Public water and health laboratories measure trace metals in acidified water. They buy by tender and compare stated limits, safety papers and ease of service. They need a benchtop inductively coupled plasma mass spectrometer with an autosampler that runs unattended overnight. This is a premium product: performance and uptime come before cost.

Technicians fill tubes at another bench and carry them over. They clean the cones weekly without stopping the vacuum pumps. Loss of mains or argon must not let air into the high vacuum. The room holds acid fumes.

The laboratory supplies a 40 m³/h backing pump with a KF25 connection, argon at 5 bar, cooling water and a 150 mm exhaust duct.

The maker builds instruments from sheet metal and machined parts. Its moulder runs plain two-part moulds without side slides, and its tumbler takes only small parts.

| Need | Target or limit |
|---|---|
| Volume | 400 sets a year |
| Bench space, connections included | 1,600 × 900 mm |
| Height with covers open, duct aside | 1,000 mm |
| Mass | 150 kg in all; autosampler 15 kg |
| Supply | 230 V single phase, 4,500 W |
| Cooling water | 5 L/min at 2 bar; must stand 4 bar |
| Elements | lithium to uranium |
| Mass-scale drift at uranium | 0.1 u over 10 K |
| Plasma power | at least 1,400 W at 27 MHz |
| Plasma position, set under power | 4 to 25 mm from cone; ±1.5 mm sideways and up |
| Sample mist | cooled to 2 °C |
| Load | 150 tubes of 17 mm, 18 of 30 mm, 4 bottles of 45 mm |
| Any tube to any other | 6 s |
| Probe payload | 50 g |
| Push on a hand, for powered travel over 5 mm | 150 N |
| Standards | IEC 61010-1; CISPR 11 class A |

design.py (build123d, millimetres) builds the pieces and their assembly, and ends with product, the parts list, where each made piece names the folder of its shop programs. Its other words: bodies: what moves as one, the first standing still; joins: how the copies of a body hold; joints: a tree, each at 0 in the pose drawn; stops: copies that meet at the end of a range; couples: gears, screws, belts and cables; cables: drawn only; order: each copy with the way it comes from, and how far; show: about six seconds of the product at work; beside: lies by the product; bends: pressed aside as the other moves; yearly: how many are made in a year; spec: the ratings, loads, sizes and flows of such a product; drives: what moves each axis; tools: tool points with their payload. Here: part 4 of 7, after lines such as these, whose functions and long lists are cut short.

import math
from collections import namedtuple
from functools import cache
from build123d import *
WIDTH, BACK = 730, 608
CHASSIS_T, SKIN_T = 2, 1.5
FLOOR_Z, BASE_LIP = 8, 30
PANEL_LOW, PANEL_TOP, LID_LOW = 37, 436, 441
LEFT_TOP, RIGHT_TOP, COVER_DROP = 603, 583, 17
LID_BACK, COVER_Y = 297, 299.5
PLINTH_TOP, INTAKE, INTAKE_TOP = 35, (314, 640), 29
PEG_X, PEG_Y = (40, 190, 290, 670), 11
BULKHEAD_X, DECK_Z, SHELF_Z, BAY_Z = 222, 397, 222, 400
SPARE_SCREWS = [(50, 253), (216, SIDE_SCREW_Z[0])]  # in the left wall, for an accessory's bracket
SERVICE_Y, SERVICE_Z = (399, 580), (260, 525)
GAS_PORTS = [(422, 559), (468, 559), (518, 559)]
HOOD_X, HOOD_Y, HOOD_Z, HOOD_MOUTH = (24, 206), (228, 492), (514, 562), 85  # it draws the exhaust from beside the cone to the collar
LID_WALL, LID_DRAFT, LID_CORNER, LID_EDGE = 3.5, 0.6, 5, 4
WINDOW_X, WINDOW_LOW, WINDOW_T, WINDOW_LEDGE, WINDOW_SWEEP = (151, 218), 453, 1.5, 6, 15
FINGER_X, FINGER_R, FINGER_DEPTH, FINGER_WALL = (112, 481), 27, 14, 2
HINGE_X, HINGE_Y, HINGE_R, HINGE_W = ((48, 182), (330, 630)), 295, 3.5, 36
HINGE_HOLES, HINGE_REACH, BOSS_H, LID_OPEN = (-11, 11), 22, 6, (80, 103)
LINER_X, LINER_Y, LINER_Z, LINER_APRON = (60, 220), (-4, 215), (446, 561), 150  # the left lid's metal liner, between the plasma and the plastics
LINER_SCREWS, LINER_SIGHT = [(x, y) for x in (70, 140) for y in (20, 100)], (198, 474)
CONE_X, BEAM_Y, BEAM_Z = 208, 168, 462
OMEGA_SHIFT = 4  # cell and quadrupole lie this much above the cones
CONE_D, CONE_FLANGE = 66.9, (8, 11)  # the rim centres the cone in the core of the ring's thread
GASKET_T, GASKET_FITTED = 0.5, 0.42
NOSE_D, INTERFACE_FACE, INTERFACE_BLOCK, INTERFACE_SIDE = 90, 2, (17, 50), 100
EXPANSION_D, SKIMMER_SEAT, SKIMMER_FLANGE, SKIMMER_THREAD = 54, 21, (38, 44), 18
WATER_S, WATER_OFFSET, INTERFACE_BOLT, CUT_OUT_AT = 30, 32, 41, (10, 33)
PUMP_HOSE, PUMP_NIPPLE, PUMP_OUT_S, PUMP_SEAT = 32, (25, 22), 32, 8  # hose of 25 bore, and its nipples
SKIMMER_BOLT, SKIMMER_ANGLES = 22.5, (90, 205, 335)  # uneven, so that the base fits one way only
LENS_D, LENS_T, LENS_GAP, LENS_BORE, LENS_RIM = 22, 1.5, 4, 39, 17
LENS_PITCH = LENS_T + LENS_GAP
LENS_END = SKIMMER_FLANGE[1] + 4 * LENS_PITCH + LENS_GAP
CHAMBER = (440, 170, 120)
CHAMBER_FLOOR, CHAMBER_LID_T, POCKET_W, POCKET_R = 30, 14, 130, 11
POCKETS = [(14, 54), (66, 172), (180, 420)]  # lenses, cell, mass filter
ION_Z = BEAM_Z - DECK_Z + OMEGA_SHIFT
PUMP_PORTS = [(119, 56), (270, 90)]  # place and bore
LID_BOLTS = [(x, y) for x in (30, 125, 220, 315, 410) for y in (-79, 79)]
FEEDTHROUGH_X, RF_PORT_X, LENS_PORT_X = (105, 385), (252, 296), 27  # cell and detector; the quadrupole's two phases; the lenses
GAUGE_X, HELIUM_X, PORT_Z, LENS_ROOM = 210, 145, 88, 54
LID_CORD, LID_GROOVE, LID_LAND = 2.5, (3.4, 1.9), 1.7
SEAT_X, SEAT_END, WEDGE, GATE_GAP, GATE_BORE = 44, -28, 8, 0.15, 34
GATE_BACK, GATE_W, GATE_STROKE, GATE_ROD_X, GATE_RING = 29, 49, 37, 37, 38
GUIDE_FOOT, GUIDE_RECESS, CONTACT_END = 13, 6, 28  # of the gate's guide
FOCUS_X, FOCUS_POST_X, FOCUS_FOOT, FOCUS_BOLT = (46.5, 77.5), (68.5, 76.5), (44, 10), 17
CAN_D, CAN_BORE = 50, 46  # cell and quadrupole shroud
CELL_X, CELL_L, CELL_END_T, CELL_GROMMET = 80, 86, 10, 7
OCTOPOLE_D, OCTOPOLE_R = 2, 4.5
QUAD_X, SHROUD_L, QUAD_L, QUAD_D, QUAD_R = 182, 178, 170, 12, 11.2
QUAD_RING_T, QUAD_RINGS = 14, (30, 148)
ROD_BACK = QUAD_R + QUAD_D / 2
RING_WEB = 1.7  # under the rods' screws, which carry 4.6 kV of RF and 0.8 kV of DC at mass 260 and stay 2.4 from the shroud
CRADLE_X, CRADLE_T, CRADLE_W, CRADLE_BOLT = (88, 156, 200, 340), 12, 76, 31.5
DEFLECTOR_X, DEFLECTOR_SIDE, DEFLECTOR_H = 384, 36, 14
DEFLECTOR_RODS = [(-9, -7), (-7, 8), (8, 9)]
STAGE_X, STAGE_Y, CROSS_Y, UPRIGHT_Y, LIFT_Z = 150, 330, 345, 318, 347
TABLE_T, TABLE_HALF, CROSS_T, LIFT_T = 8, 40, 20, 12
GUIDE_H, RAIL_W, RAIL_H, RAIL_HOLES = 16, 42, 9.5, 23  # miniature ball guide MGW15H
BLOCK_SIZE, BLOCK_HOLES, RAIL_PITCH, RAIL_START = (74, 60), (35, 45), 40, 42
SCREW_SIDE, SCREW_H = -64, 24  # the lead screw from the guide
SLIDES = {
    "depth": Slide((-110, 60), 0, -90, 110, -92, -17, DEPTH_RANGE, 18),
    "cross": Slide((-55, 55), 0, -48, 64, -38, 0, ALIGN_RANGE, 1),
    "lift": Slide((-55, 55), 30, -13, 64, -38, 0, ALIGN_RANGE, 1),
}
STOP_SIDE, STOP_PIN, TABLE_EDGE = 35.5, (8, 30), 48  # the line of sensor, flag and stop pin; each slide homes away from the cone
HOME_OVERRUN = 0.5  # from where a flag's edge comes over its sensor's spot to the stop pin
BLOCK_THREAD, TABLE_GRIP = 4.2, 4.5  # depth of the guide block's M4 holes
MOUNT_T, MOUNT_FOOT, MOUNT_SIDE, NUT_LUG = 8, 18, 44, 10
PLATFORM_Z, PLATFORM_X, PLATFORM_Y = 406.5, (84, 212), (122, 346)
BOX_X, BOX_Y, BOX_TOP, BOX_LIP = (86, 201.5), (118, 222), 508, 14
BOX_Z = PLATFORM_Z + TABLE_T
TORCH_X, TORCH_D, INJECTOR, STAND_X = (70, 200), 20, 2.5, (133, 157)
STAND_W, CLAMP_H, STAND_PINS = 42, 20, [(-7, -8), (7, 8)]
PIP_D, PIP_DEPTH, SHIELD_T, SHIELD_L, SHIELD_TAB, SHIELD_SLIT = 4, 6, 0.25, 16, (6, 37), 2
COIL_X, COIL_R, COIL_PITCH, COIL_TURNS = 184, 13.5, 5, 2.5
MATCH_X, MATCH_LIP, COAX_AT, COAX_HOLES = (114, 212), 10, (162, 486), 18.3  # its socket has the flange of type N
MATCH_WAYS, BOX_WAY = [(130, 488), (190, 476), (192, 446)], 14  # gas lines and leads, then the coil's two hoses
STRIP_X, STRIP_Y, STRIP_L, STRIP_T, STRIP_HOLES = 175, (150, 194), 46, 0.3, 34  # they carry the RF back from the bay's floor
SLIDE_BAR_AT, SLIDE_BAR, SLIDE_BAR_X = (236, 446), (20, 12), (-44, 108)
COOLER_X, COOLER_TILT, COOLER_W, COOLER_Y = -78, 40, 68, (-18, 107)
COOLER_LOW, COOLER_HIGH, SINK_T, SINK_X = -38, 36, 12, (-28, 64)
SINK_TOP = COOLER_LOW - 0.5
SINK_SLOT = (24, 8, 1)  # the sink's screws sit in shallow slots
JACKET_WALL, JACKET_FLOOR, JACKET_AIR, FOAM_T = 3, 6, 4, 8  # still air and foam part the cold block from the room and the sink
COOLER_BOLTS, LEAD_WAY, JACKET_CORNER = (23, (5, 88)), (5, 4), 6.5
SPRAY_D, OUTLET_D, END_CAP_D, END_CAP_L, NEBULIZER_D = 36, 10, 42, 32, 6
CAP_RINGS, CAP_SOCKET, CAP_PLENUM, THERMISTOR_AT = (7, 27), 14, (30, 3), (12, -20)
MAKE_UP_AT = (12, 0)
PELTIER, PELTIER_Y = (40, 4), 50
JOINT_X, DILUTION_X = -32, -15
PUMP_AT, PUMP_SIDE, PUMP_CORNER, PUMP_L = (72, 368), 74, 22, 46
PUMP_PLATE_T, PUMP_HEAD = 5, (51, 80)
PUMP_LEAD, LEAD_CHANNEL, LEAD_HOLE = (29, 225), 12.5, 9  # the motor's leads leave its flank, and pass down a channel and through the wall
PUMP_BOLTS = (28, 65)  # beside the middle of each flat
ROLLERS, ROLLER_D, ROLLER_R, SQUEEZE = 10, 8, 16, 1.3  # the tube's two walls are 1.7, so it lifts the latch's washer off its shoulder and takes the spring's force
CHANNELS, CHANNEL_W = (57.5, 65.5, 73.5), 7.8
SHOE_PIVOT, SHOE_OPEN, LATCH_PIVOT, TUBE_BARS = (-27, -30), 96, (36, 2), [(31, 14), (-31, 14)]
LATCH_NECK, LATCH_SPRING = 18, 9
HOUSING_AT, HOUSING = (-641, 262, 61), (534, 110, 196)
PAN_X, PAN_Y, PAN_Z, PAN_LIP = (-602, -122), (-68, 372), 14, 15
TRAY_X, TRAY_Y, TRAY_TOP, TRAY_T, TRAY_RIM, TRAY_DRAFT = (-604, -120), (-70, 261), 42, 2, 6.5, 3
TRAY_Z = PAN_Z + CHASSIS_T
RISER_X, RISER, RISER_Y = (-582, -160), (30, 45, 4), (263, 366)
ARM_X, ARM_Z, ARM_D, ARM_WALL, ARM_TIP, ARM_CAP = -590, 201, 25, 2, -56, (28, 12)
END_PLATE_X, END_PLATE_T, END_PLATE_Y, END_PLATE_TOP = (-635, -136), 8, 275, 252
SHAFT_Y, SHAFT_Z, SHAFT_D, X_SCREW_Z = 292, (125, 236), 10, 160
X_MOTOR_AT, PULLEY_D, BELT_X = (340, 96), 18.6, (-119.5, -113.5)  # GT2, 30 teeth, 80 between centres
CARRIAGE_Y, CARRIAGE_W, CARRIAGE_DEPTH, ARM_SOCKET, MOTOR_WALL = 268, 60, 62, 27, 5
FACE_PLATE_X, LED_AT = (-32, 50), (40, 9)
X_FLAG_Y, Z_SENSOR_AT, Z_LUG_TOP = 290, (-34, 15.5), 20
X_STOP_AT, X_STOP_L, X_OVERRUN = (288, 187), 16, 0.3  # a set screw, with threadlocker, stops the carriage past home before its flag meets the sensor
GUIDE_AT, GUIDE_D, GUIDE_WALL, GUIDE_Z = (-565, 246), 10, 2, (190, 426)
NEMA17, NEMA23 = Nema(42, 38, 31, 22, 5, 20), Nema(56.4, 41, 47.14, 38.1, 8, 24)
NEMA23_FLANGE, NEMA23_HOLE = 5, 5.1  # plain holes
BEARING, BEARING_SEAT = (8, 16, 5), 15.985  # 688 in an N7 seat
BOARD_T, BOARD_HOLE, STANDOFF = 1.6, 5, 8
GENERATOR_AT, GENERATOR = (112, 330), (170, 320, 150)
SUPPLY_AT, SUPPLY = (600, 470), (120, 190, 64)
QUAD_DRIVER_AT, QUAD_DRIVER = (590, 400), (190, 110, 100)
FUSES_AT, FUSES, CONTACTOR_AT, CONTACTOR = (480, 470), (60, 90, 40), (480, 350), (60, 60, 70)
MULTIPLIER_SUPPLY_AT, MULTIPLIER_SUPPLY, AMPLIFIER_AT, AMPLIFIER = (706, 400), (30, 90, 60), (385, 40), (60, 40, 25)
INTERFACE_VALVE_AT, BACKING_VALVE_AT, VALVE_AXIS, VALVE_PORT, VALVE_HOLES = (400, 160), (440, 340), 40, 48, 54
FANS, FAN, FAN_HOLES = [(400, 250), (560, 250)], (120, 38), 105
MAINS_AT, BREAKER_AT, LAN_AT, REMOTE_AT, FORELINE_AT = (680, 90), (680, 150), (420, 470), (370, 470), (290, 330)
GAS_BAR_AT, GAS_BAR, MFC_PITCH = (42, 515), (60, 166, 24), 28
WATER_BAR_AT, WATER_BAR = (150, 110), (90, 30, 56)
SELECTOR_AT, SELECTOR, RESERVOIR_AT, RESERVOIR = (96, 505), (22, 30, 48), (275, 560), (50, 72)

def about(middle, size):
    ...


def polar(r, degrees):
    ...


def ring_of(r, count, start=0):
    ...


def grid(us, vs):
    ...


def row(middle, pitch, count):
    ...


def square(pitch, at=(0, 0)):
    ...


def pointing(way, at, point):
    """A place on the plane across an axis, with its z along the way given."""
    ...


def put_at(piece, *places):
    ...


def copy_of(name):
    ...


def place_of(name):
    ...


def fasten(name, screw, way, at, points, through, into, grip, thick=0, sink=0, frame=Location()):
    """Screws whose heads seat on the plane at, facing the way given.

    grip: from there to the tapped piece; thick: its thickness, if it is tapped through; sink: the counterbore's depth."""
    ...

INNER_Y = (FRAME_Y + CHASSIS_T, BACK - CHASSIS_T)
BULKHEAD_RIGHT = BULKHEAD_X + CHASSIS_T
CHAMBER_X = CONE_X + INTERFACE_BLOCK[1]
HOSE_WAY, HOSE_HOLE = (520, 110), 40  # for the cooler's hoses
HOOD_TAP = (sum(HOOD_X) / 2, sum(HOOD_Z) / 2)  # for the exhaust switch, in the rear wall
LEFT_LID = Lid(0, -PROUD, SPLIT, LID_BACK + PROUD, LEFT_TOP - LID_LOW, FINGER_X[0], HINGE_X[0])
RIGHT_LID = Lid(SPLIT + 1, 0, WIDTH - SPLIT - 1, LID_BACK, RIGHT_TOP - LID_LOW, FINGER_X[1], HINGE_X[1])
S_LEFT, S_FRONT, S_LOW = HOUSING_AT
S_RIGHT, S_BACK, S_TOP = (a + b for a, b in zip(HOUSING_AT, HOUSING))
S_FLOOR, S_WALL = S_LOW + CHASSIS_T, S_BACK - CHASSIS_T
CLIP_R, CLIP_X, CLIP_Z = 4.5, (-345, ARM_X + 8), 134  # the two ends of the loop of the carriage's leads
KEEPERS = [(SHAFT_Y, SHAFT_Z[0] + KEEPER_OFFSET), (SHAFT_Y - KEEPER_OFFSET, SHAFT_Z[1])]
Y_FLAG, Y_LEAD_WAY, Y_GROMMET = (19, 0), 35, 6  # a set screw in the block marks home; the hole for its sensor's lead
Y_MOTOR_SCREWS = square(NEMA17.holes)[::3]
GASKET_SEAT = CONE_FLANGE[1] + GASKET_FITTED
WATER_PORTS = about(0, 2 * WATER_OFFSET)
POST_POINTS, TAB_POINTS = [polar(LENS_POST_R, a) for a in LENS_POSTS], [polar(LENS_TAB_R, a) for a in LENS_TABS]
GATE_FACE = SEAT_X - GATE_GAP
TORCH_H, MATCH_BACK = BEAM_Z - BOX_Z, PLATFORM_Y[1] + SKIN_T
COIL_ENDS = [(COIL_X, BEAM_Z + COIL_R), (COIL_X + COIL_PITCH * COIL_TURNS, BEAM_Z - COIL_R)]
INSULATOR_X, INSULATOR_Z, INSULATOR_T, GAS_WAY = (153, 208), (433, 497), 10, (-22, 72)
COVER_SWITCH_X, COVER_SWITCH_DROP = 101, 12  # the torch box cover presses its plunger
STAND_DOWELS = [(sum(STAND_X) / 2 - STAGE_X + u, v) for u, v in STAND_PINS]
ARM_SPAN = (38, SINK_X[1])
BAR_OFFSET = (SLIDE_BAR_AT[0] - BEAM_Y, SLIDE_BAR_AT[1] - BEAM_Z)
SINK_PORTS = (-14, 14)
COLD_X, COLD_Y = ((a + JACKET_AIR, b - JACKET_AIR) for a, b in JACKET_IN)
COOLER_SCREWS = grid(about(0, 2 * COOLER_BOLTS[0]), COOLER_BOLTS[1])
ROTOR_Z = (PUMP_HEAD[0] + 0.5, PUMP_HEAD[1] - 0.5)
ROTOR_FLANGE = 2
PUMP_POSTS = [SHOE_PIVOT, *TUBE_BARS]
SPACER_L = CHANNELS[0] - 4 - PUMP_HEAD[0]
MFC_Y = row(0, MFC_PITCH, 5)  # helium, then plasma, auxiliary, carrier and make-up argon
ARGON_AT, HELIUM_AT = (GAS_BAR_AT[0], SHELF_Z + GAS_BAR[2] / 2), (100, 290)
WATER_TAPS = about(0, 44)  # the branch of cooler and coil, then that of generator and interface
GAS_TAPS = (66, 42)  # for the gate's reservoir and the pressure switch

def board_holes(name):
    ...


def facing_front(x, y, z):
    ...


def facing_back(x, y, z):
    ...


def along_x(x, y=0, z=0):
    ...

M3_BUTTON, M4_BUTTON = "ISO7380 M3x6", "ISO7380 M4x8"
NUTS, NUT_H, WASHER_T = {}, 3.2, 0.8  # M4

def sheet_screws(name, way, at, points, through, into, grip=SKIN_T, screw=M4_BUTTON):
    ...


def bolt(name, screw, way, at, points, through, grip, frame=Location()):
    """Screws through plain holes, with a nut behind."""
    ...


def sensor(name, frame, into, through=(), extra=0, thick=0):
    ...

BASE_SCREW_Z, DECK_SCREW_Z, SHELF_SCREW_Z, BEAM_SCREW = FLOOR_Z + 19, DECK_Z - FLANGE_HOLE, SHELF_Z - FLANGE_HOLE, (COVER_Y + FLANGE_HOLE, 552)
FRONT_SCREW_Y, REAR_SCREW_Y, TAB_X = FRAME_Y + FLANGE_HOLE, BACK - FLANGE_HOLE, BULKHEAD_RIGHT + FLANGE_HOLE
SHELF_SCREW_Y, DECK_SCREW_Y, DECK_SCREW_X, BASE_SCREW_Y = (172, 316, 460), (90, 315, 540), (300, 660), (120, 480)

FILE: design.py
fasten("spare screws", "ISO7380 M3x4", "-x", 0, SPARE_SCREWS, [], "Left wall", 0, SKIN_T)
sheet_screws("deck right", "+x", WIDTH, grid(DECK_SCREW_Y, [DECK_SCREW_Z]), ["Right wall"], "Deck")
fasten("beams", "ISO7380 M4x10", "+x", BULKHEAD_RIGHT + CHASSIS_T, [BEAM_SCREW, (BEAM_SCREW[0], 564)], ["Right hinge beam", "Bulkhead"], "Left hinge beam", 2 * CHASSIS_T, CHASSIS_T)
fasten("service cover", M3_BUTTON, "-x", -1, grid((SERVICE_Y[0] + 7, SERVICE_Y[1] - 7), (SERVICE_Z[0] + 7, SERVICE_Z[1] - 7)), ["Service cover"], "Left wall", 1, SKIN_T)
sheet_screws("hood", "-z", HOOD_Z[1] - SKIN_T, grid(row(HOOD_TAP[0], 65, 3), [BEAM_SCREW[0]]), ["Exhaust hood"], "Left hinge beam")
for way, face in (("-x", HOOD_X[0] - SKIN_T), ("+x", HOOD_X[1] + SKIN_T)):
    fasten(f"hood floor {way}", M3_BUTTON, way, face, grid(about(sum(HOOD_Y) / 2, 160), [HOOD_Z[0] + 10]), ["Hood floor"], "Exhaust hood", SKIN_T, SKIN_T)
for name, screw, grip, pitch in (("Exhaust switch", "ISO7380 M3x8", 3, 46), ("Thermal switch", M3_BUTTON, 2, 24)):
    fasten(name, screw, "+z", grip, grid(about(0, pitch), [0]), [name], "Exhaust hood", grip, SKIN_T, frame=place_of(name))
for cover, top, xs, beam in (("Left top cover", LEFT_TOP, (18, 205), "Left hinge beam"), ("Right top cover", RIGHT_TOP, (260, 480, 700), "Right hinge beam")):
    sheet_screws(f"{cover} front", "+z", top, grid(xs, [BEAM_SCREW[0]]), [cover], beam)
    sheet_screws(f"{cover} rear", "+z", top, grid(xs, [REAR_SCREW_Y]), [cover], "Rear panel")
sheet_screws("plinth", "-z", FLOOR_Z - SKIN_T, grid((100, 280, 665, 705), [34]), ["Plinth"], "Base")
fasten("pegs", "ISO4762 M3x4", "+z", PLINTH_TOP, grid(PEG_X, [PEG_Y]), [], "Plinth", 0, SKIN_T)
for panel, xs, finger in (("Left front panel", (30, 200), FINGER_X[0]), ("Right front panel", (270, 690), FINGER_X[1])):
    sheet_screws(panel, "+z", PANEL_TOP, grid(xs, [FRONT_SCREW_Y]), [panel], "Front frame")
    (switch,) = put_at("Lid switch", Pos(finger, FRONT_SCREW_Y, PANEL_TOP))
    sheet_screws(switch, "+z", PANEL_TOP + 3, grid(about(finger, 26), [FRONT_SCREW_Y]), [switch, panel], "Front frame", 3 + SKIN_T, "ISO7380 M3x8")

# ---------------------------------------------------------------- lids
LID_MAGNETS = ("Long magnet", "Magnet")  # each ends 3.5 from its switch
for name, lid, beam, magnet in zip(("Left lid", "Right lid"), (LEFT_LID, RIGHT_LID), ("Left hinge beam", "Right hinge beam"), LID_MAGNETS):
    put_at(name, Pos(lid.left, lid.front, LID_LOW))
    cup = Pos(lid.finger, lid.front + LID_WALL, LID_LOW) * Rot(-LID_DRAFT, 0, 0) * facing_back(0, 0, 0)
    put_at("Finger cup", cup)
    put_at(magnet, cup * Pos(0, 7, FINGER_DEPTH + FINGER_WALL))
    for x in lid.hinges:
        hinge = Pos(x, HINGE_Y, LID_LOW + lid.height - HINGE_R)
        (leaf,), (base,) = put_at("Hinge leaf", hinge), put_at("Hinge base", hinge)
        holes = grid(HINGE_HOLES, [-HINGE_REACH])
        inserts = put_at("Insert", *[hinge * pointing("-z", -BOSS_H, p) for p in holes])
        fasten(leaf, M4_BUTTON, "-z", -BOSS_H - 3, holes, [leaf], inserts[0], 3, frame=hinge)
        fasten(base, "ISO7380 M4x6", "+y", COVER_Y + CHASSIS_T - HINGE_Y, holes, [beam], base, CHASSIS_T, 4, frame=hinge)
put_at("Window", Pos(WINDOW_X[0], LEFT_LID.front, LID_LOW))
put_at("Lid liner", Pos(0, 0, LINER_Z[1] - SKIN_T))
LINER_INSERTS = put_at("Insert", *[pointing("-z", LINER_Z[1], p) for p in LINER_SCREWS])
fasten("lid liner", "ISO7380 M4x6", "-z", LINER_Z[1] - SKIN_T, LINER_SCREWS, ["Lid liner"], LINER_INSERTS[0], SKIN_T)

# ---------------------------------------------------------------- interface and vacuum chamber
CONE = along_x(CONE_X, BEAM_Y, BEAM_Z)
VACUUM = Pos(CHAMBER_X, BEAM_Y, DECK_Z)
on_beam = lambda x: VACUUM * along_x(x, 0, ION_Z)
on_rear = lambda x, z: VACUUM * facing_back(x, CHAMBER[1] / 2, z)
for name in ("Interface", "Sampling cone", "Cone ring", "Skimmer cone", "Skimmer base"):
    put_at(name, CONE)
put_at("Cone gasket", CONE * Pos(0, 0, (CONE_FLANGE[1] + GASKET_SEAT - GASKET_T) / 2))
put_at("Skimmer O-ring", CONE * Pos(0, 0, sum(SKIMMER_FLANGE) / 2))
put_at("Interface O-ring", CONE * Pos(0, 0, INTERFACE_BLOCK[1] + 1.15))
LENSES = CONE * Pos(0, 0, SKIMMER_FLANGE[1])
on_lens = lambda k: LENSES * Pos(0, 0, LENS_GAP + k * LENS_PITCH)
SPACERS = [put_at("Lens spacer", *[LENSES * Pos(*p, k * LENS_PITCH) for p in POST_POINTS]) for k in range(5)]
put_at("Extraction lens", on_lens(0), on_lens(1))
PLATES = put_at("Lens carrier", on_lens(0), on_lens(1) * Pos(0, 0, LENS_T) * Rot(0, 180, 0)) + put_at("Omega bias lens", on_lens(2)) + put_at("Omega lens", on_lens(3))
put_at("Omega tube", on_lens(3) * Pos(0, OMEGA_SHIFT, 0))
CONTACTS = [put_at(f"{name} contact", on_lens(k) * Pos(*TAB_POINTS[k], LENS_T))[0] for k, name in enumerate(("First", "Second", "Third", "Fourth"))]
fasten("lenses", "ISO4762 M2.5x35", "+z", LENS_END, POST_POINTS, [*PLATES, *SPACERS[-1]], "Skimmer base", LENS_END - SKIMMER_FLANGE[1] + LENS_T, frame=CONE)
SKIMMER_SCREWS = [polar(SKIMMER_BOLT, a) for a in SKIMMER_ANGLES]  # they cross the wall between two vacuum stages, so each head has a seal
SEALS = put_at("Bonded seal", *[CONE * Pos(*p, SKIMMER_FLANGE[0] - 1) for p in SKIMMER_SCREWS])
fasten("skimmer base", "ISO4762 M3x12", "-z", SKIMMER_FLANGE[0] - 1, SKIMMER_SCREWS, ["Skimmer base", *SEALS], "Interface", 7, 6, frame=CONE)
fasten("interface", "ISO4762 M5x35", "-z", INTERFACE_BLOCK[0] + 6, square(2 * INTERFACE_BOLT), ["Interface"], "Chamber", 27, sink=6, frame=CONE)
put_at("Water nipple", *[CONE * pointing("+x", INTERFACE_SIDE / 2, (v, WATER_S)) for v in WATER_PORTS])
put_at("Plug", CONE * pointing("+y", INTERFACE_SIDE / 2, (-WATER_OFFSET, WATER_S)))
put_at("Vacuum nipple", CONE * pointing("+x", INTERFACE_SIDE / 2, (0, PUMP_OUT_S)))
(INTERFACE_CUT_OUT,) = put_at("Thermal switch", CONE * facing_back(CUT_OUT_AT[0], INTERFACE_SIDE / 2, CUT_OUT_AT[1]))
fasten(INTERFACE_CUT_OUT, M3_BUTTON, "+z", 2, grid(about(0, 24), [0]), [INTERFACE_CUT_OUT], "Interface", 2, frame=place_of(INTERFACE_CUT_OUT))
put_at("Contact ring", along_x(BULKHEAD_X, BEAM_Y, BEAM_Z))

put_at("Chamber", VACUUM)
put_at("Chamber lid", VACUUM * Pos(0, 0, CHAMBER[2]))
for name in ("Lens pocket O-ring", "Lid O-ring"):
    put_at(name, VACUUM * Pos(0, 0, CHAMBER[2] - LID_GROOVE[1] / 2))
put_at("Turbo pump", VACUUM)
for name, (x, d) in zip(("Cell port O-ring", "Filter port O-ring"), PUMP_PORTS):
    put_at(name, VACUUM * Pos(x, 0, 1.15))
fasten("chamber lid", "ISO4762 M5x16", "+z", CHAMBER[2] + 8.5, LID_BOLTS, ["Chamber lid"], "Chamber", 8.5, sink=5.5, frame=VACUUM)
fasten("chamber", "ISO4762 M6x14", "-z", -CHASSIS_T, grid((25, 415), (-60, 60)), ["Deck"], "Chamber", CHASSIS_T, frame=VACUUM)
fasten("turbo pump", "ISO4762 M6x25", "-z", -12, grid((90, 310), (-68, 68)), ["Turbo pump"], "Chamber", 12, frame=VACUUM)
GATE = on_beam(GATE_FACE) * Pos(GATE_STROKE, 0, 0) * Rot(0, -WEDGE, 0)
put_at("Gate guide", on_beam(POCKETS[0][0]) * Pos(0, -OMEGA_SHIFT, 0))
fasten("gate guide", "ISO4762 M4x20", "+z", CHAMBER_FLOOR + GUIDE_FOOT, grid([POCKETS[0][0] + 8], (36, 46)), ["Gate guide"], "Chamber", GUIDE_FOOT, frame=VACUUM)
put_at("Gate", GATE)
put_at("Gate O-ring", GATE * Pos(0, 0, (GATE_GAP - LID_GROOVE[1]) / 2))
put_at("Gate cylinder", on_rear(GATE_ROD_X, ION_Z))
put_at("Gate rod", on_rear(GATE_ROD_X, ION_Z))
put_at("Rod O-ring", on_rear(GATE_ROD_X, ION_Z) * Pos(0, 0, -LID_GROOVE[1] / 2))
put_at("Focus tube", on_beam(0))
put_at("Focus post", on_beam(0))
fasten("focus post", "ISO4762 M3x16", "+y", CHAMBER_FLOOR - ION_Z + FOCUS_FOOT[1], grid(about(0, 2 * FOCUS_BOLT), [sum(FOCUS_POST_X) / 2]), ["Focus post"], "Chamber", FOCUS_FOOT[1], frame=on_beam(0))
fasten("gate cylinder", "ISO4762 M4x12", "+z", 5, grid((-15, 15), (-27.5, 27.5)), ["Gate cylinder"], "Chamber", 5, frame=place_of("Gate cylinder"))
LENS_PORT = VACUUM * facing_front(LENS_PORT_X, -CHAMBER[1] / 2, PORT_Z)
for name, place in [*(("Feedthrough", on_rear(x, PORT_Z)) for x in FEEDTHROUGH_X), ("Feedthrough", LENS_PORT), *(("RF feedthrough", on_rear(x, PORT_Z)) for x in RF_PORT_X), ("Penning gauge", on_rear(GAUGE_X, PORT_Z))]:
    (copy,) = put_at(name, place)
    fasten(copy, "ISO4762 M4x12", "+z", 5, grid((-15, 15), [0]), [copy], "Chamber", 5, frame=place_of(copy))
put_at("Gas fitting", on_rear(HELIUM_X, PORT_Z))
put_at("Detector amplifier", VACUUM * Pos(*AMPLIFIER_AT, CHAMBER[2] + CHAMBER_LID_T))
fasten("amplifier", "ISO7380 M3x8", "+z", 2, grid([0], about(0, AMPLIFIER[1] + 13)), ["Detector amplifier"], "Chamber lid", 2, frame=place_of("Detector amplifier"))

CELL, QUAD = on_beam(CELL_X), on_beam(QUAD_X)
put_at("Cell can", CELL)
for end in put_at("Cell end", CELL, CELL * Pos(0, 0, CELL_L) * Rot(180, 0, 0)):
    put_at("Cell lens", place_of(end))
    fasten(end, "ISO4026 M3x3", "+x", CAN_D / 2 - 0.2, [(0, CELL_END_T / 2)], [], "Cell can", -0.2, 2.3, frame=place_of(end))
put_at("Cell grommet", CELL * pointing("+x", CAN_D / 2, (0, FEEDTHROUGH_X[0] - CELL_X)))
put_at("Octopole rod", *[CELL * Pos(*p, CELL_END_T - 6) for p in ring_of(OCTOPOLE_R, 8)])
put_at("Quadrupole shroud", QUAD)
put_at("Lens insulator", QUAD)
put_at("Entrance lens", QUAD)
QUAD_RING_COPIES = put_at("Quadrupole ring", *[QUAD * Pos(0, 0, z) for z in QUAD_RINGS])
for k in range(4):
    (rod,) = put_at("Quadrupole rod", QUAD * Rot(0, 0, 90 * k) * Pos(QUAD_R, 0, 5))
    for ring, z in zip(QUAD_RING_COPIES, QUAD_RINGS):
        fasten(f"{rod} in {ring}", M3_BUTTON, "+x", ROD_BACK + RING_WEB, [(0, z)], [ring], rod, RING_WEB, sink=CAN_BORE / 2 - ROD_BACK - RING_WEB, frame=QUAD * Rot(0, 0, 90 * k))
fasten("shroud", "ISO4026 M3x4", "+y", CAN_BORE / 2 + 4, grid([0], QUAD_RINGS), [], "Quadrupole shroud", 2, 2.5, frame=QUAD * Rot(0, 0, 45))
for x in CRADLE_X:
    (cradle,), (cap,) = put_at("Cradle", on_beam(x)), put_at("Cradle cap", on_beam(x))
    fasten(cap, "ISO4762 M4x60", "+y", 14, grid(about(0, 2 * CRADLE_BOLT), [0]), [cap, cradle], "Chamber", 14 + ION_Z - CHAMBER_FLOOR, frame=on_beam(x))
DEFLECTOR = VACUUM * Pos(DEFLECTOR_X, 0, CHAMBER_FLOOR)
put_at("Deflector base", DEFLECTOR)
put_at("Deflector rod", *[DEFLECTOR * Pos(*p, 3) for p in DEFLECTOR_RODS])
for turn in (-90, 180):
    frame = DEFLECTOR * Rot(0, 0, turn) * facing_front(0, -DEFLECTOR_SIDE / 2, 0)
    (shield,) = put_at("Deflector shield", frame)
    fasten(shield, "ISO4762 M2.5x6", "+z", 1, grid((-4, 4), [DEFLECTOR_H / 2]), [shield], "Deflector base", 1, frame=frame)
fasten("deflector", "ISO4762 M3x20", "+z", DEFLECTOR_H, [(11, -11), (-1, -12)], ["Deflector base"], "Chamber", DEFLECTOR_H, frame=DEFLECTOR)
put_at("Multiplier", DEFLECTOR * Pos(0, 42, 0))
fasten("multiplier", "ISO4762 M3x10", "+z", 3, grid((-20, 20), [0]), ["Multiplier"], "Chamber", 3, frame=place_of("Multiplier"))

# ---------------------------------------------------------------- torch stage: x along each guide, z away from the plate that carries it
STAGE = {
    "depth": Pos(STAGE_X, STAGE_Y, SHELF_Z + TABLE_T),
    "cross": Pos(STAGE_X, CROSS_Y, SHELF_Z + 2 * TABLE_T + GUIDE_H) * Rot(0, 0, -90),
    "lift": Plane((STAGE_X, UPRIGHT_Y, LIFT_Z), x_dir=(0, 0, 1), z_dir=(0, 1, 0)).location,
}
StageAxis = namedtuple("StageAxis", "fixed table rail block mount motor screw nut lug pin sensor")
STAGE_AXES = {}
put_at("Stage base", STAGE["depth"] * Pos(0, 0, -TABLE_T))
put_at("Upright", STAGE["lift"] * Pos(0, 0, -TABLE_T))
for axis, fixed, moving, thickness in (("depth", "Stage base", "Depth table", TABLE_T), ("cross", "Depth table", "Cross table", CROSS_T), ("lift", "Upright", "Lift plate", LIFT_T)):
    frame, slide, (size, kind) = STAGE[axis], SLIDES[axis], ("Long", "Depth") if axis == "depth" else ("Short", "Stage")
    on_screw = lambda u: frame * Pos(u, SCREW_SIDE, SCREW_H)
    placed = [(moving, frame * Pos(0, 0, GUIDE_H)), (f"{size} rail", frame), ("Guide block", frame), ("Motor mount", on_screw(slide.motor))]
    placed += [(name, on_screw(u) * along_x(0)) for name, u in ((f"{kind} motor", slide.motor), (f"{size} stage screw", slide.motor), (f"{kind} nut", slide.nut))]
    copies = [put_at(name, place)[0] for name, place in [*placed, ("Nut mount", on_screw(slide.nut)), ("Stop pin", frame * Pos(slide.stop, STOP_SIDE, -TABLE_T))]]
    parts = STAGE_AXES[axis] = StageAxis(copy_of(fixed), *copies, sensor(f"{axis} sensor", frame * Pos(slide.sensor, STOP_SIDE, 0), fixed, thick=TABLE_T))
    fasten(f"{axis} rail", "ISO4762 M4x12", "+z", 5, grid(range(RAIL_START, slide.rail[0], -RAIL_PITCH), about(0, RAIL_HOLES)), [parts.rail], fixed, 5, TABLE_T, RAIL_H - 5, frame)
    fasten(f"{axis} table", M4_BUTTON, "+z", GUIDE_H + TABLE_GRIP, grid(*[about(0, p) for p in BLOCK_HOLES]), [moving], parts.block, TABLE_GRIP, BLOCK_THREAD, thickness - TABLE_GRIP, frame)
    flag = (slide.sensor - slide.range[0] + 1.5 - HOME_OVERRUN, STOP_SIDE)  # its edge comes over the sensor's spot just before the low end of the travel
    fasten(f"{axis} flag", "ISO4026 M3x16", "-z", 6.8, [flag], [], moving, GUIDE_H - 6.8, thickness * (thickness == TABLE_T), frame=frame)
    fasten(f"{axis} mount", "ISO4762 M4x10", "+z", 4, grid([slide.motor + MOUNT_T + 10], about(SCREW_SIDE, 28)), [parts.mount], fixed, 4, TABLE_T, frame=frame)
    fasten(f"{axis} motor", "ISO4762 M3x12", "+x", MOUNT_T, square(NEMA17.holes), [parts.mount], parts.motor, MOUNT_T, 4.5, frame=on_screw(slide.motor))
    fasten(f"{axis} lug", "ISO4762 M4x12", "-y", -TABLE_HALF - 6, grid(about(slide.nut, 24), [GUIDE_H + 4]), [parts.lug], moving, 6, frame=frame)
    fasten(f"{axis} nut", "ISO4762 M3x14", "+x", NUT_LUG / 2, grid((-8, 8), [0]), [parts.lug], parts.nut, NUT_LUG, 4, frame=on_screw(slide.nut))
fasten("stage base", "ISO4762 M4x12", "+z", 0, [(-116, 44), (20, 48), (54, -82), (-40, -84)], ["Stage base"], "Shelf", TABLE_T, CHASSIS_T, frame=STAGE["depth"])
fasten("upright", "ISO4762 M5x16", "-y", UPRIGHT_Y - TABLE_T, grid(row(STAGE_X, 30, 3), [SHELF_Z + 2 * (TABLE_T + GUIDE_H) + 11]), ["Upright"], "Cross table", TABLE_T)

# ---------------------------------------------------------------- torch box
put_at("Platform", Pos(STAGE_X, BEAM_Y, PLATFORM_Z))
put_at("Torch box", Pos(STAGE_X, BEAM_Y, BOX_Z))
put_at("Box grommet", facing_back(STAGE_X + GAS_WAY[0], BOX_Y[1], BOX_Z + GAS_WAY[1]))
put_at("Torch box cover", Pos(STAGE_X, BEAM_Y, BOX_TOP))
put_at("Matching cover", Pos(STAGE_X, BEAM_Y, BOX_TOP - SKIN_T))
MATCH_GROMMETS = put_at("Box grommet", *[facing_back(x, MATCH_BACK, z) for x, z in MATCH_WAYS])
put_at("Coax socket", facing_back(COAX_AT[0], MATCH_BACK, COAX_AT[1]))
fasten("coax socket", M3_BUTTON, "+z", 3, square(COAX_HOLES), ["Coax socket"], "Matching cover", 3, SKIN_T, frame=place_of("Coax socket"))
for strip in put_at("Return strip", *[Pos(STRIP_X, y, PLATFORM_Z) * Rot(0, 180, 0) for y in STRIP_Y]):
    fasten(strip, M3_BUTTON, "+z", STRIP_T, grid(about(0, STRIP_HOLES), [0]), [strip], "Platform", STRIP_T, TABLE_T, frame=place_of(strip))
STAND = along_x(sum(STAND_X) / 2, BEAM_Y, BEAM_Z)
put_at("Torch stand", STAND)
put_at("Torch clamp", STAND)
put_at("Torch", along_x(TORCH_X[0], BEAM_Y, BEAM_Z))
put_at("Shield", along_x(COIL_X - 2, BEAM_Y, BEAM_Z))
put_at("Bonnet", along_x(COIL_X - 6, BEAM_Y, BEAM_Z))
put_at("Work coil", along_x(COIL_X, BEAM_Y, BEAM_Z))
put_at("Coil insulator", facing_front(COIL_X, BOX_Y[1] + INSULATOR_T, BEAM_Z))
put_at("Coil union", *[facing_back(x, BOX_Y[1], z) for x, z in COIL_ENDS])
put_at("Capacitor", Pos(146, 300, BOX_Z) * Rot(0, 0, 90))
put_at("Series capacitor", Pos(143, 246, BOX_Z))
put_at("Cover switch", facing_front(COVER_SWITCH_X, BOX_Y[1] - SKIN_T, BOX_TOP - COVER_SWITCH_DROP))
put_at("Stand dowel", *[Pos(STAGE_X + u, BEAM_Y + v, PLATFORM_Z) for u, v in STAND_DOWELS])
put_at("Catch", facing_front(140, BOX_Y[0] - SKIN_T - 0.3, PLATFORM_Z + 62))
put_at("Bar post", Pos(SLIDE_BAR_X[1] - 12, SLIDE_BAR_AT[0], BOX_Z))
put_at("Slide bar", Pos(SLIDE_BAR_X[0], *SLIDE_BAR_AT))
fasten("platform", "ISO4762 M5x16", "+z", BOX_Z, grid(row(STAGE_X, 26, 3), [UPRIGHT_Y + GUIDE_H + LIFT_T / 2]), ["Platform"], "Lift plate", TABLE_T)
fasten("torch box", M4_BUTTON, "+z", BOX_Z + SKIN_T, [(102, 136), (102, 204), (184, 136)], ["Torch box"], "Platform", SKIN_T, TABLE_T)
fasten("torch stand", "ISO4762 M4x12", "-z", PLATFORM_Z + 4.5, grid([sum(STAND_X) / 2], about(BEAM_Y, 30)), ["Platform", "Torch box"], "Torch stand", TABLE_T - 4.5 + SKIN_T, sink=4.5)
fasten("torch clamp", "Thumb screw M4x30", "+y", CLAMP_H, grid((-15.5, 15.5), [0]), ["Torch clamp"], "Torch stand", CLAMP_H, frame=STAND)
PLUNGER_TOP = TORCH_D / 2 + SHIELD_T + 14
fasten("plunger", "Spring plunger M6x14", "+y", PLUNGER_TOP, [(0, 4)], [], "Torch clamp", PLUNGER_TOP - CLAMP_H, CLAMP_H - TORCH_D / 2, frame=STAND)
fasten("cover switch", M3_BUTTON, "-z", -SKIN_T, grid((-10, 10), [-1]), ["Torch box"], "Cover switch", SKIN_T, 6, frame=place_of("Cover switch"))
fasten("series capacitor", "ISO4762 M4x10", "+z", 3, grid((-21, 21), [0]), ["Series capacitor"], "Platform", 3, TABLE_T, frame=place_of("Series capacitor"))
fasten("insulator", "ISO7380 M4x10", "-y", BOX_Y[1] - SKIN_T, grid([INSULATOR_X[0] + 6], about(sum(INSULATOR_Z) / 2, 48)), ["Torch box"], "Coil insulator", SKIN_T, INSULATOR_T)
fasten("capacitor", "ISO4762 M4x10", "+z", 3, grid((-29, 29), [0]), ["Capacitor"], "Platform", 3, TABLE_T, frame=place_of("Capacitor"))
fasten("matching cover", "ISO7380 M3x8", "+y", MATCH_BACK, grid((137, 196), [PLATFORM_Z + 4]), ["Matching cover"], "Platform", SKIN_T)
fasten("matching lip", "ISO7380 M3x4", "-y", BOX_Y[1] - SKIN_T, grid((142, 192), [BOX_TOP - 6.5]), ["Torch box"], "Matching cover", SKIN_T, SKIN_T)
fasten("catch", "ISO7380 M3x4", "+z", 2, grid((-4, 4), [14]), ["Catch"], "Torch box cover", 2, SKIN_T, frame=place_of("Catch"))
fasten("cover corner", "ISO7380 M3x4", "+z", BOX_TOP + SKIN_T, [(BOX_X[0] + 7, BOX_Y[0] + 7)], [], "Torch box cover", 0, SKIN_T)
BAR_TOP = SLIDE_BAR_AT[1] + SLIDE_BAR[1] / 2
fasten("slide bar", "ISO4762 M5x45", "+z", BAR_TOP, grid(about(SLIDE_BAR_X[1] - 12, 12), [SLIDE_BAR_AT[0]]), ["Slide bar", "Bar post"], "Platform", BAR_TOP - BOX_Z, TABLE_T)

# ---------------------------------------------------------------- spray chamber
OUTLET = Pos(COOLER_X, BEAM_Y, BEAM_Z)
COOLER = OUTLET * Rot(-COOLER_TILT, 0, 0)
SINK, END_CAP = COOLER * Pos(0, 0, SINK_TOP), COOLER * facing_front(0, COOLER_Y[0], 0)

for name, place in (("Cooler jacket", COOLER), ("Cooler foam", SINK * Pos(0, 0, JACKET_FLOOR)), ("Cooler block", COOLER), ("Cooler lid", COOLER), ("Spray chamber", COOLER), ("Heat sink", SINK), ("Cooler arm", OUTLET), ("End cap", END_CAP), ("Nebulizer", END_CAP)):
    put_at(name, place)
for name, z in zip(("Cap O-ring", "Nebulizer O-ring"), CAP_RINGS):
    put_at(name, END_CAP * Pos(0, 0, z))
put_at("Thermal pad", COOLER, COOLER * Rot(0, 180, 0))
put_at("Thermistor", COOLER * pointing("+y", COLD_Y[1] - 15, THERMISTOR_AT))
put_at("Peltier module", SINK * Pos(0, PELTIER_Y, 0))
put_at("Tube fitting", END_CAP * Pos(*MAKE_UP_AT, END_CAP_L))
put_at("Connecting tube", Pos(JOINT_X, BEAM_Y, BEAM_Z))
put_at("Joint clip", Pos(JOINT_X, BEAM_Y, BEAM_Z), Pos(TORCH_X[0], BEAM_Y, BEAM_Z))
put_at("Water nipple", *[SINK * pointing("+y", COOLER_Y[1], (x, -SINK_T / 2)) for x in SINK_PORTS])
put_at("Plug", SINK * pointing("-x", SINK_X[0], (PELTIER_Y - 18, -SINK_T / 2)))
fasten("cooler block", "ISO4762 M4x35", "-z", SINK_SLOT[2] - SINK_T, COOLER_SCREWS, ["Heat sink", "Cooler jacket", "Cooler foam"], "Cooler block", SINK_T - SINK_SLOT[2] + JACKET_FLOOR + FOAM_T, frame=SINK)
fasten("cooler arm", "ISO4762 M4x20", "-z", -SINK_T, grid([sum(ARM_SPAN) / 2], (29, 46)), ["Heat sink"], "Cooler arm", SINK_T, frame=SINK)
fasten("cooler lid", "ISO4762 M4x40", "+z", COOLER_HIGH - 5, grid(about(0, 2 * COOLER_BOLTS[0]), [45]), ["Cooler lid"], "Cooler block", COOLER_HIGH - 5, sink=5, frame=COOLER)
fasten("cooler lock", "Thumb screw M5x12", "-z", BAR_OFFSET[1] - 18, [(sum(ARM_SPAN) / 2, BAR_OFFSET[0])], [], "Cooler arm", 4, 9, frame=OUTLET)
GAS_ELBOWS = [Plane((0, y, z), x_dir=(0, -1, 0), z_dir=(-1, 0, 0)).location for y, z in GAS_PORTS] + [facing_back(HELIUM_AT[0], BACK, HELIUM_AT[1])]
put_at("Gas elbow", *GAS_ELBOWS)
put_at("Elbow nut", *[elbow * Pos(0, 0, -4 - t) for elbow, t in zip(GAS_ELBOWS, (SKIN_T, SKIN_T, SKIN_T, CHASSIS_T))])

# ---------------------------------------------------------------- sample pump
PUMP = Plane((0, *PUMP_AT), x_dir=(0, -1, 0), z_dir=(-1, 0, 0)).location
on_pump = lambda z, point=(0, 0): PUMP * Pos(*point, z)
PUMP_MOTOR, PUMP_ROTOR = on_pump(PUMP_L - 4) * Rot(0, 0, 45), on_pump(ROTOR_Z[0])
for name, place in (("Pump housing", PUMP), ("Large motor", PUMP_MOTOR), ("Large motor shaft", PUMP_MOTOR), ("Pump back plate", on_pump(PUMP_L)), ("Pump rotor", PUMP_ROTOR)):
    put_at(name, place)
for name in ("Pump front plate", "Pump hub", "Bearing outer ring", "Bearing inner ring"):
    put_at(name, on_pump(PUMP_HEAD[1]))
put_at("Roller", *[PUMP_ROTOR * Pos(*p, ROTOR_FLANGE + 0.15) for p in ring_of(ROLLER_R, ROLLERS, 18)])
put_at("Roller pin", *[PUMP_ROTOR * Pos(*p, 0) for p in ring_of(ROLLER_R, ROLLERS, 18)])
POST_COPIES = put_at("Shoe post", on_pump(PUMP_HEAD[0], SHOE_PIVOT)) + put_at("Tube bar", *[on_pump(PUMP_HEAD[0], p) for p in TUBE_BARS])
put_at("Latch pin", on_pump(PUMP_L + 1.5, LATCH_PIVOT))
for name, pivot in (("Shoe spacer", SHOE_PIVOT), ("Latch spacer", LATCH_PIVOT)):
    put_at(name, on_pump(PUMP_HEAD[0], pivot), on_pump(PUMP_HEAD[1] - SPACER_L, pivot))
for z in CHANNELS:
    put_at("Shoe", on_pump(z, SHOE_PIVOT) * Rot(0, 0, -SHOE_OPEN) * Pos(-SHOE_PIVOT[0], -SHOE_PIVOT[1]))
    latch = on_pump(z, LATCH_PIVOT) * Rot(-90, 0, 0)
    for name, depth in (("Latch stem", 0), ("Latch washer", LATCH_NECK + 0.5), ("Latch spring", LATCH_NECK + LATCH_SPRING + 0.5), ("Latch nut", LATCH_NECK + LATCH_SPRING + 6.5)):
        put_at(name, latch * Pos(0, 0, -depth))
put_at("Pump grommet", on_pump(0, polar(*PUMP_LEAD)))
put_at("Hose grommet", pointing("-x", 0, HOSE_WAY))
fasten("pump housing", "ISO7380 M4x10", "-z", -SKIN_T, grid(*[about(0, pitch) for pitch in PUMP_BOLTS]), ["Left wall"], "Pump housing", SKIN_T, frame=PUMP)
fasten("pump motor", "ISO4762 M4x14", "-z", -NEMA23_FLANGE, square(NEMA23.holes)[:2] + square(NEMA23.holes)[3:], ["Large motor", "Pump housing"], "Pump back plate", NEMA23_FLANGE + 4, PUMP_PLATE_T, frame=PUMP_MOTOR)
fasten("pump rotor", "ISO4026 M3x6", "+x", 10, [(0, 8)], [], "Pump rotor", -1, 8, frame=PUMP_ROTOR)
for post, point in zip(POST_COPIES, PUMP_POSTS):
    fasten(post, "ISO7380 M3x10", "+z", PUMP_HEAD[1] + PUMP_PLATE_T, [point], ["Pump front plate"], post, PUMP_PLATE_T, frame=PUMP)

# ---------------------------------------------------------------- supplies, fluids and boards
for name, at, size, z, into in (
    ("RF generator", GENERATOR_AT, GENERATOR, FLOOR_Z + CHASSIS_T, "Base"),
    ("Power supply", SUPPLY_AT, SUPPLY, FLOOR_Z + CHASSIS_T, "Base"),
    ("Fuse block", FUSES_AT, FUSES, FLOOR_Z + CHASSIS_T, "Base"),
    ("Contactor", CONTACTOR_AT, CONTACTOR, FLOOR_Z + CHASSIS_T, "Base"),
    ("Quadrupole driver", QUAD_DRIVER_AT, QUAD_DRIVER, DECK_Z, "Deck"),
    ("Multiplier supply", MULTIPLIER_SUPPLY_AT, MULTIPLIER_SUPPLY, DECK_Z, "Deck"),
):
    put_at(name, Pos(*at, z))
    sheet_screws(name, "+z", z + 2, grid(sorted({*about(at[0], size[0] - 30)}), about(at[1], size[1] + 13)), [name], into, 2)
for x, z in FANS:
    (fan,) = put_at("Fan", facing_front(x, INNER_Y[1], z))
    bolt(fan, "ISO4762 M4x45", "+y", BACK, square(FAN_HOLES, (x, z)), ["Rear panel", fan], CHASSIS_T + FAN[1])
for name, (x, z), pitch in (("Mains gland", MAINS_AT, 44), ("Breaker", BREAKER_AT, 51), ("Lan socket", LAN_AT, 28)):
    put_at(name, facing_back(x, BACK, z))
    sheet_screws(name, "+y", BACK + 3, grid(about(x, pitch), [z]), [name], "Rear panel", 3, "ISO7380 M3x8")
put_at("Foreline port", facing_back(FORELINE_AT[0], INNER_Y[1] - 3, FORELINE_AT[1]))
bolt("foreline port", "ISO7380 M4x10", "+y", BACK, grid(about(FORELINE_AT[0], 60), FORELINE_AT[1:]), ["Rear panel", "Foreline port"], CHASSIS_T + 3)
put_at("Pirani gauge", place_of("Foreline port") * pointing("-x", -20, (0, -40)))
(INTERFACE_VALVE,) = put_at("Interface valve", along_x(BULKHEAD_RIGHT, *INTERFACE_VALVE_AT))
(BACKING_VALVE,) = put_at("Vacuum valve", Plane((*BACKING_VALVE_AT, DECK_Z - CHASSIS_T), x_dir=(0, 1, 0), z_dir=(0, 0, -1)).location)
for valve, into in ((INTERFACE_VALVE, "Bulkhead"), (BACKING_VALVE, "Deck")):
    fasten(valve, M4_BUTTON, "+z", 4, square(VALVE_HOLES), [valve], into, 4, CHASSIS_T, frame=place_of(valve))
GAS, WATER = Pos(*GAS_BAR_AT, SHELF_Z), Pos(WATER_BAR_AT[0], INNER_Y[1], WATER_BAR_AT[1])
put_at("Gas manifold", GAS)
put_at("Argon nipple", GAS * pointing("+y", GAS_BAR[1] / 2, (0, GAS_BAR[2] / 2)))
for name, y in zip(("Gas fitting", "Argon switch"), GAS_TAPS):
    put_at(name, GAS * pointing("+x", GAS_BAR[0] / 2, (y, GAS_BAR[2] / 2)))
put_at("Gas selector", Pos(*SELECTOR_AT, SHELF_Z))
sheet_screws("gas selector", "+z", SHELF_Z + 2, grid(SELECTOR_AT[:1], about(SELECTOR_AT[1], SELECTOR[1] + 13)), ["Gas selector"], "Shelf", 2)
put_at("Reservoir", Pos(*RESERVOIR_AT, DECK_Z))
sheet_screws("reservoir", "+z", DECK_Z + 2, grid(about(RESERVOIR_AT[0], RESERVOIR[0] + 14), RESERVOIR_AT[1:]), ["Reservoir"], "Deck", 2)
fasten("gas manifold", "ISO4762 M4x30", "+z", GAS_BAR[2], [(-20, -77), (20, 77)], ["Gas manifold"], "Shelf", GAS_BAR[2], CHASSIS_T, frame=GAS)
for y in MFC_Y:
    (controller,) = put_at("Flow controller", GAS * Pos(0, y, GAS_BAR[2]))
    fasten(controller, "ISO4762 M4x12", "+z", GAS_BAR[2] + 4, grid((-24, 24), [y]), [controller], "Gas manifold", 4, frame=GAS)
put_at("Water manifold", WATER)
fasten("water manifold", "ISO7380 M4x10", "+y", CHASSIS_T, grid((-36, 36), [0]), ["Rear panel"], "Water manifold", CHASSIS_T, frame=WATER)
for z, first in zip(about(0, 28), ("Water nipple", "Flow switch")):
    for name, x in zip((first, "Water nipple"), WATER_TAPS):
        put_at(name, WATER * pointing("-y", -WATER_BAR[1], (x, z)))
    put_at("Water nipple", WATER * pointing("+y", 0, (0, z)))
    put_at("Plug", WATER * pointing("-x", -WATER_BAR[0] / 2, (-WATER_BAR[1] / 2, z)))

BOARD_Z = DECK_Z - CHASSIS_T + STANDOFF
STANDOFFS = {}
for name, place, carrier in (
    ("Control board", Pos(330, 385, BOARD_Z), "Deck"),
    ("Lens board", Pos(515, 490, BOARD_Z), "Deck"),
    ("Motor board", Pos(330, 500, BOARD_Z), "Deck"),
    ("Motor board", facing_front(-530, S_BACK - STANDOFF, 78), "Sampler chassis"),
):
    (board,) = put_at(name, place)
    posts = put_at("Standoff", *[place * Pos(*p, -STANDOFF) for p in board_holes(name)])
    STANDOFFS.setdefault(carrier, []).extend(posts)
    fasten(board, M3_BUTTON, "+z", BOARD_T, board_holes(name), [], posts[0], BOARD_T, frame=place)


def standoffs_in(carrier):
    points = [(place_of(carrier).inverse() * place_of(post)).position for post in STANDOFFS[carrier]]
    return [(p.X, p.Y if carrier == "Deck" else p.Z) for p in points]


# ---------------------------------------------------------------- autosampler
put_at("Sampler pan", Pos(PAN_X[0], PAN_Y[0], PAN_Z))
put_at("Sampler foot", *[Pos(x, y, PAN_Z) for x, y in grid((PAN_X[0] + 50, PAN_X[1] - 66), (PAN_Y[0] + 40, PAN_Y[1] - 24))])
ON_COAT = Pos(0, 0, 0.07)  # the tray and its load lie on the pan's powder
put_at("Tray", ON_COAT * Pos(sum(TRAY_X) / 2, sum(TRAY_Y) / 2, TRAY_Z))
put_at("Sampler chassis", Pos(HOUSING_AT))
put_at("Sampler cover", facing_front(S_LEFT, S_FRONT + SKIN_T, S_LOW))
for x in RISER_X:
    (riser,) = put_at("Riser", Pos(x, RISER_Y[0], TRAY_Z + RISER[1] / 2))
    fasten(f"{riser} to pan", M4_BUTTON, "-z", PAN_Z, grid([x], (284, 348)), ["Sampler pan"], riser, CHASSIS_T, RISER[2])
    fasten(f"{riser} to chassis", M4_BUTTON, "+z", S_FLOOR, grid([x], (284, 348)), ["Sampler chassis"], riser, CHASSIS_T, RISER[2])
sheet_screws("cover front", "-y", S_FRONT, grid((S_LEFT + 17, S_RIGHT - 17), [S_LOW + 12]), ["Sampler cover"], "Sampler chassis", screw="ISO7380 M4x5")
for way, face in (("-x", S_LEFT), ("+x", S_RIGHT)):
    sheet_screws(f"cover {way}", way, face, [(350, S_LOW + 12)], ["Sampler cover"], "Sampler chassis", screw="ISO7380 M4x5")
for name, x in zip(("Left end plate", "Right end plate"), END_PLATE_X):
    put_at(name, along_x(x, SHAFT_Y, X_SCREW_Z))
    middle = x + END_PLATE_T / 2
    fasten(f"{name} rear", "ISO7380 M4x10", "+y", S_BACK, grid([middle], (150, 235)), ["Sampler chassis"], name, CHASSIS_T)
    fasten(f"{name} shafts", "ISO4026 M4x8", "-y", END_PLATE_Y + 4, grid([middle], SHAFT_Z), [], name, -4, 15)
for name in ("Bearing outer ring", "Bearing inner ring"):
    put_at(name, along_x(END_PLATE_X[0] + END_PLATE_T - BEARING[2], SHAFT_Y, X_SCREW_Z), along_x(END_PLATE_X[1], SHAFT_Y, X_SCREW_Z))
put_at("Guide shaft", *[along_x(END_PLATE_X[0], SHAFT_Y, z) for z in SHAFT_Z])
put_at("X lead screw", along_x(END_PLATE_X[0] + END_PLATE_T, SHAFT_Y, X_SCREW_Z))
X_MOTOR = along_x(END_PLATE_X[1], *X_MOTOR_AT)
put_at("Large motor", X_MOTOR)
put_at("Large motor shaft", X_MOTOR)
bolt("x motor", "ISO4762 M4x20", "+z", END_PLATE_T, square(NEMA23.holes), ["Right end plate", "Large motor-2"], END_PLATE_T + NEMA23_FLANGE, X_MOTOR)
for y, z in ((SHAFT_Y, X_SCREW_Z), X_MOTOR_AT):
    (pulley,) = put_at("Pulley", along_x(BELT_X[0] - 8, y, z))
    fasten(pulley, "ISO4026 M3x4", "+y", 8, [(0, 3.5)], [], pulley, 0, 5, frame=place_of(pulley))
put_at("Belt", along_x(BELT_X[0], SHAFT_Y, X_SCREW_Z))
X_SENSOR = sensor("x sensor", along_x(END_PLATE_X[0] + END_PLATE_T, X_FLAG_Y, ARM_Z) * Rot(0, 0, 180), "Left end plate", thick=END_PLATE_T)
X_STOP_HEAD = ARM_X - CARRIAGE_W / 2 - X_OVERRUN - X_STOP_L
fasten("x stop", f"ISO4026 M5x{X_STOP_L}", "-x", X_STOP_HEAD, [X_STOP_AT], [], "Left end plate", END_PLATE_X[0] - X_STOP_HEAD, END_PLATE_T)

CARRIAGE, BLOCK = Pos(ARM_X, CARRIAGE_Y, ARM_Z), Pos(ARM_X, GUIDE_AT[1], ARM_Z)
Y_MOTOR, COUPLING = CARRIAGE * facing_front(0, CARRIAGE_DEPTH, 0), CARRIAGE * facing_front(0, CARRIAGE_DEPTH - NEMA17.reach, 0)
put_at("Carriage", CARRIAGE)
put_at("Ball bushing", *[along_x(ARM_X - CARRIAGE_W / 2 + 0.05, SHAFT_Y, z) for z in SHAFT_Z])
KEEPER_WASHERS = put_at("Keeper washer", *[pointing("-x", ARM_X - CARRIAGE_W / 2, p) for p in KEEPERS])
fasten("keepers", M4_BUTTON, "-x", ARM_X - CARRIAGE_W / 2 - WASHER_T, KEEPERS, KEEPER_WASHERS, "Carriage", WASHER_T)
put_at("X nut", along_x(ARM_X - CARRIAGE_W / 2, SHAFT_Y, X_SCREW_Z))
put_at("Face plate", CARRIAGE * facing_front(0, 0, 0))
put_at("Power lamp", place_of("Face plate") * Pos(*LED_AT, SKIN_T))
put_at("Lead grommet", place_of("Face plate") * Pos(Y_LEAD_WAY, 0, SKIN_T))
put_at("Small motor", Y_MOTOR)
put_at("Small motor shaft", Y_MOTOR)
put_at("Coupling", COUPLING)
put_at("Arm", Pos(ARM_X, ARM_TIP, ARM_Z))
put_at("Arm cap", facing_front(ARM_X, ARM_TIP, ARM_Z))
put_at("Y lead screw", facing_back(ARM_X, ARM_TIP, ARM_Z))
fasten("x nut", "ISO7380 M3x8", "-z", -3, grid([0], about(0, 25)), ["X nut"], "Carriage", 3, frame=place_of("X nut"))
fasten("x flag", "ISO4026 M3x6", "-x", -CARRIAGE_W / 2 - 0.4, [(X_FLAG_Y - CARRIAGE_Y, 0)], [], "Carriage", 0.4, frame=CARRIAGE)
fasten("y motor", "ISO4762 M3x8", "-y", CARRIAGE_DEPTH - MOTOR_WALL, Y_MOTOR_SCREWS, ["Carriage"], "Small motor", MOTOR_WALL, 4.5, frame=CARRIAGE)
for name, z in (("coupling on motor", -5), ("coupling on screw", 5)):
    fasten(name, "ISO4026 M3x5", "+x", 7.5, [(0, z)], [], "Coupling", -0.5, 6.5, frame=COUPLING)
fasten("arm", "ISO4026 M5x10", "+x", ARM_D / 2 + 10, [(ARM_SOCKET / 2, 0)], [], "Carriage", ARM_D / 2 + 10 - CARRIAGE_W / 2, 19, frame=CARRIAGE)
fasten("face plate", M3_BUTTON, "-y", -SKIN_T, [(-22, 22), (22, -22)], ["Face plate"], "Carriage", SKIN_T, frame=CARRIAGE)
Y_SENSOR = sensor("y sensor", place_of("Face plate") * Pos(*Y_FLAG, SKIN_T) * Rot(0, 0, 90), "Carriage", ["Face plate"], SKIN_T)

LOOP_Y = SHAFT_Y + 14 + CLIP_R
FLOOR_CLIP, CARRIAGE_CLIP = put_at("Cable clip", Pos(CLIP_X[0], LOOP_Y, S_FLOOR), facing_back(CLIP_X[1], LOOP_Y - CLIP_R, CLIP_Z))
fasten(FLOOR_CLIP, M3_BUTTON, "+z", 1.5, [(0, 9)], [FLOOR_CLIP], "Sampler chassis", 1.5, CHASSIS_T, frame=place_of(FLOOR_CLIP))
fasten(CARRIAGE_CLIP, "ISO7380 M3x8", "+z", 1.5, [(0, 9)], [CARRIAGE_CLIP], "Carriage", 1.5, frame=place_of(CARRIAGE_CLIP))
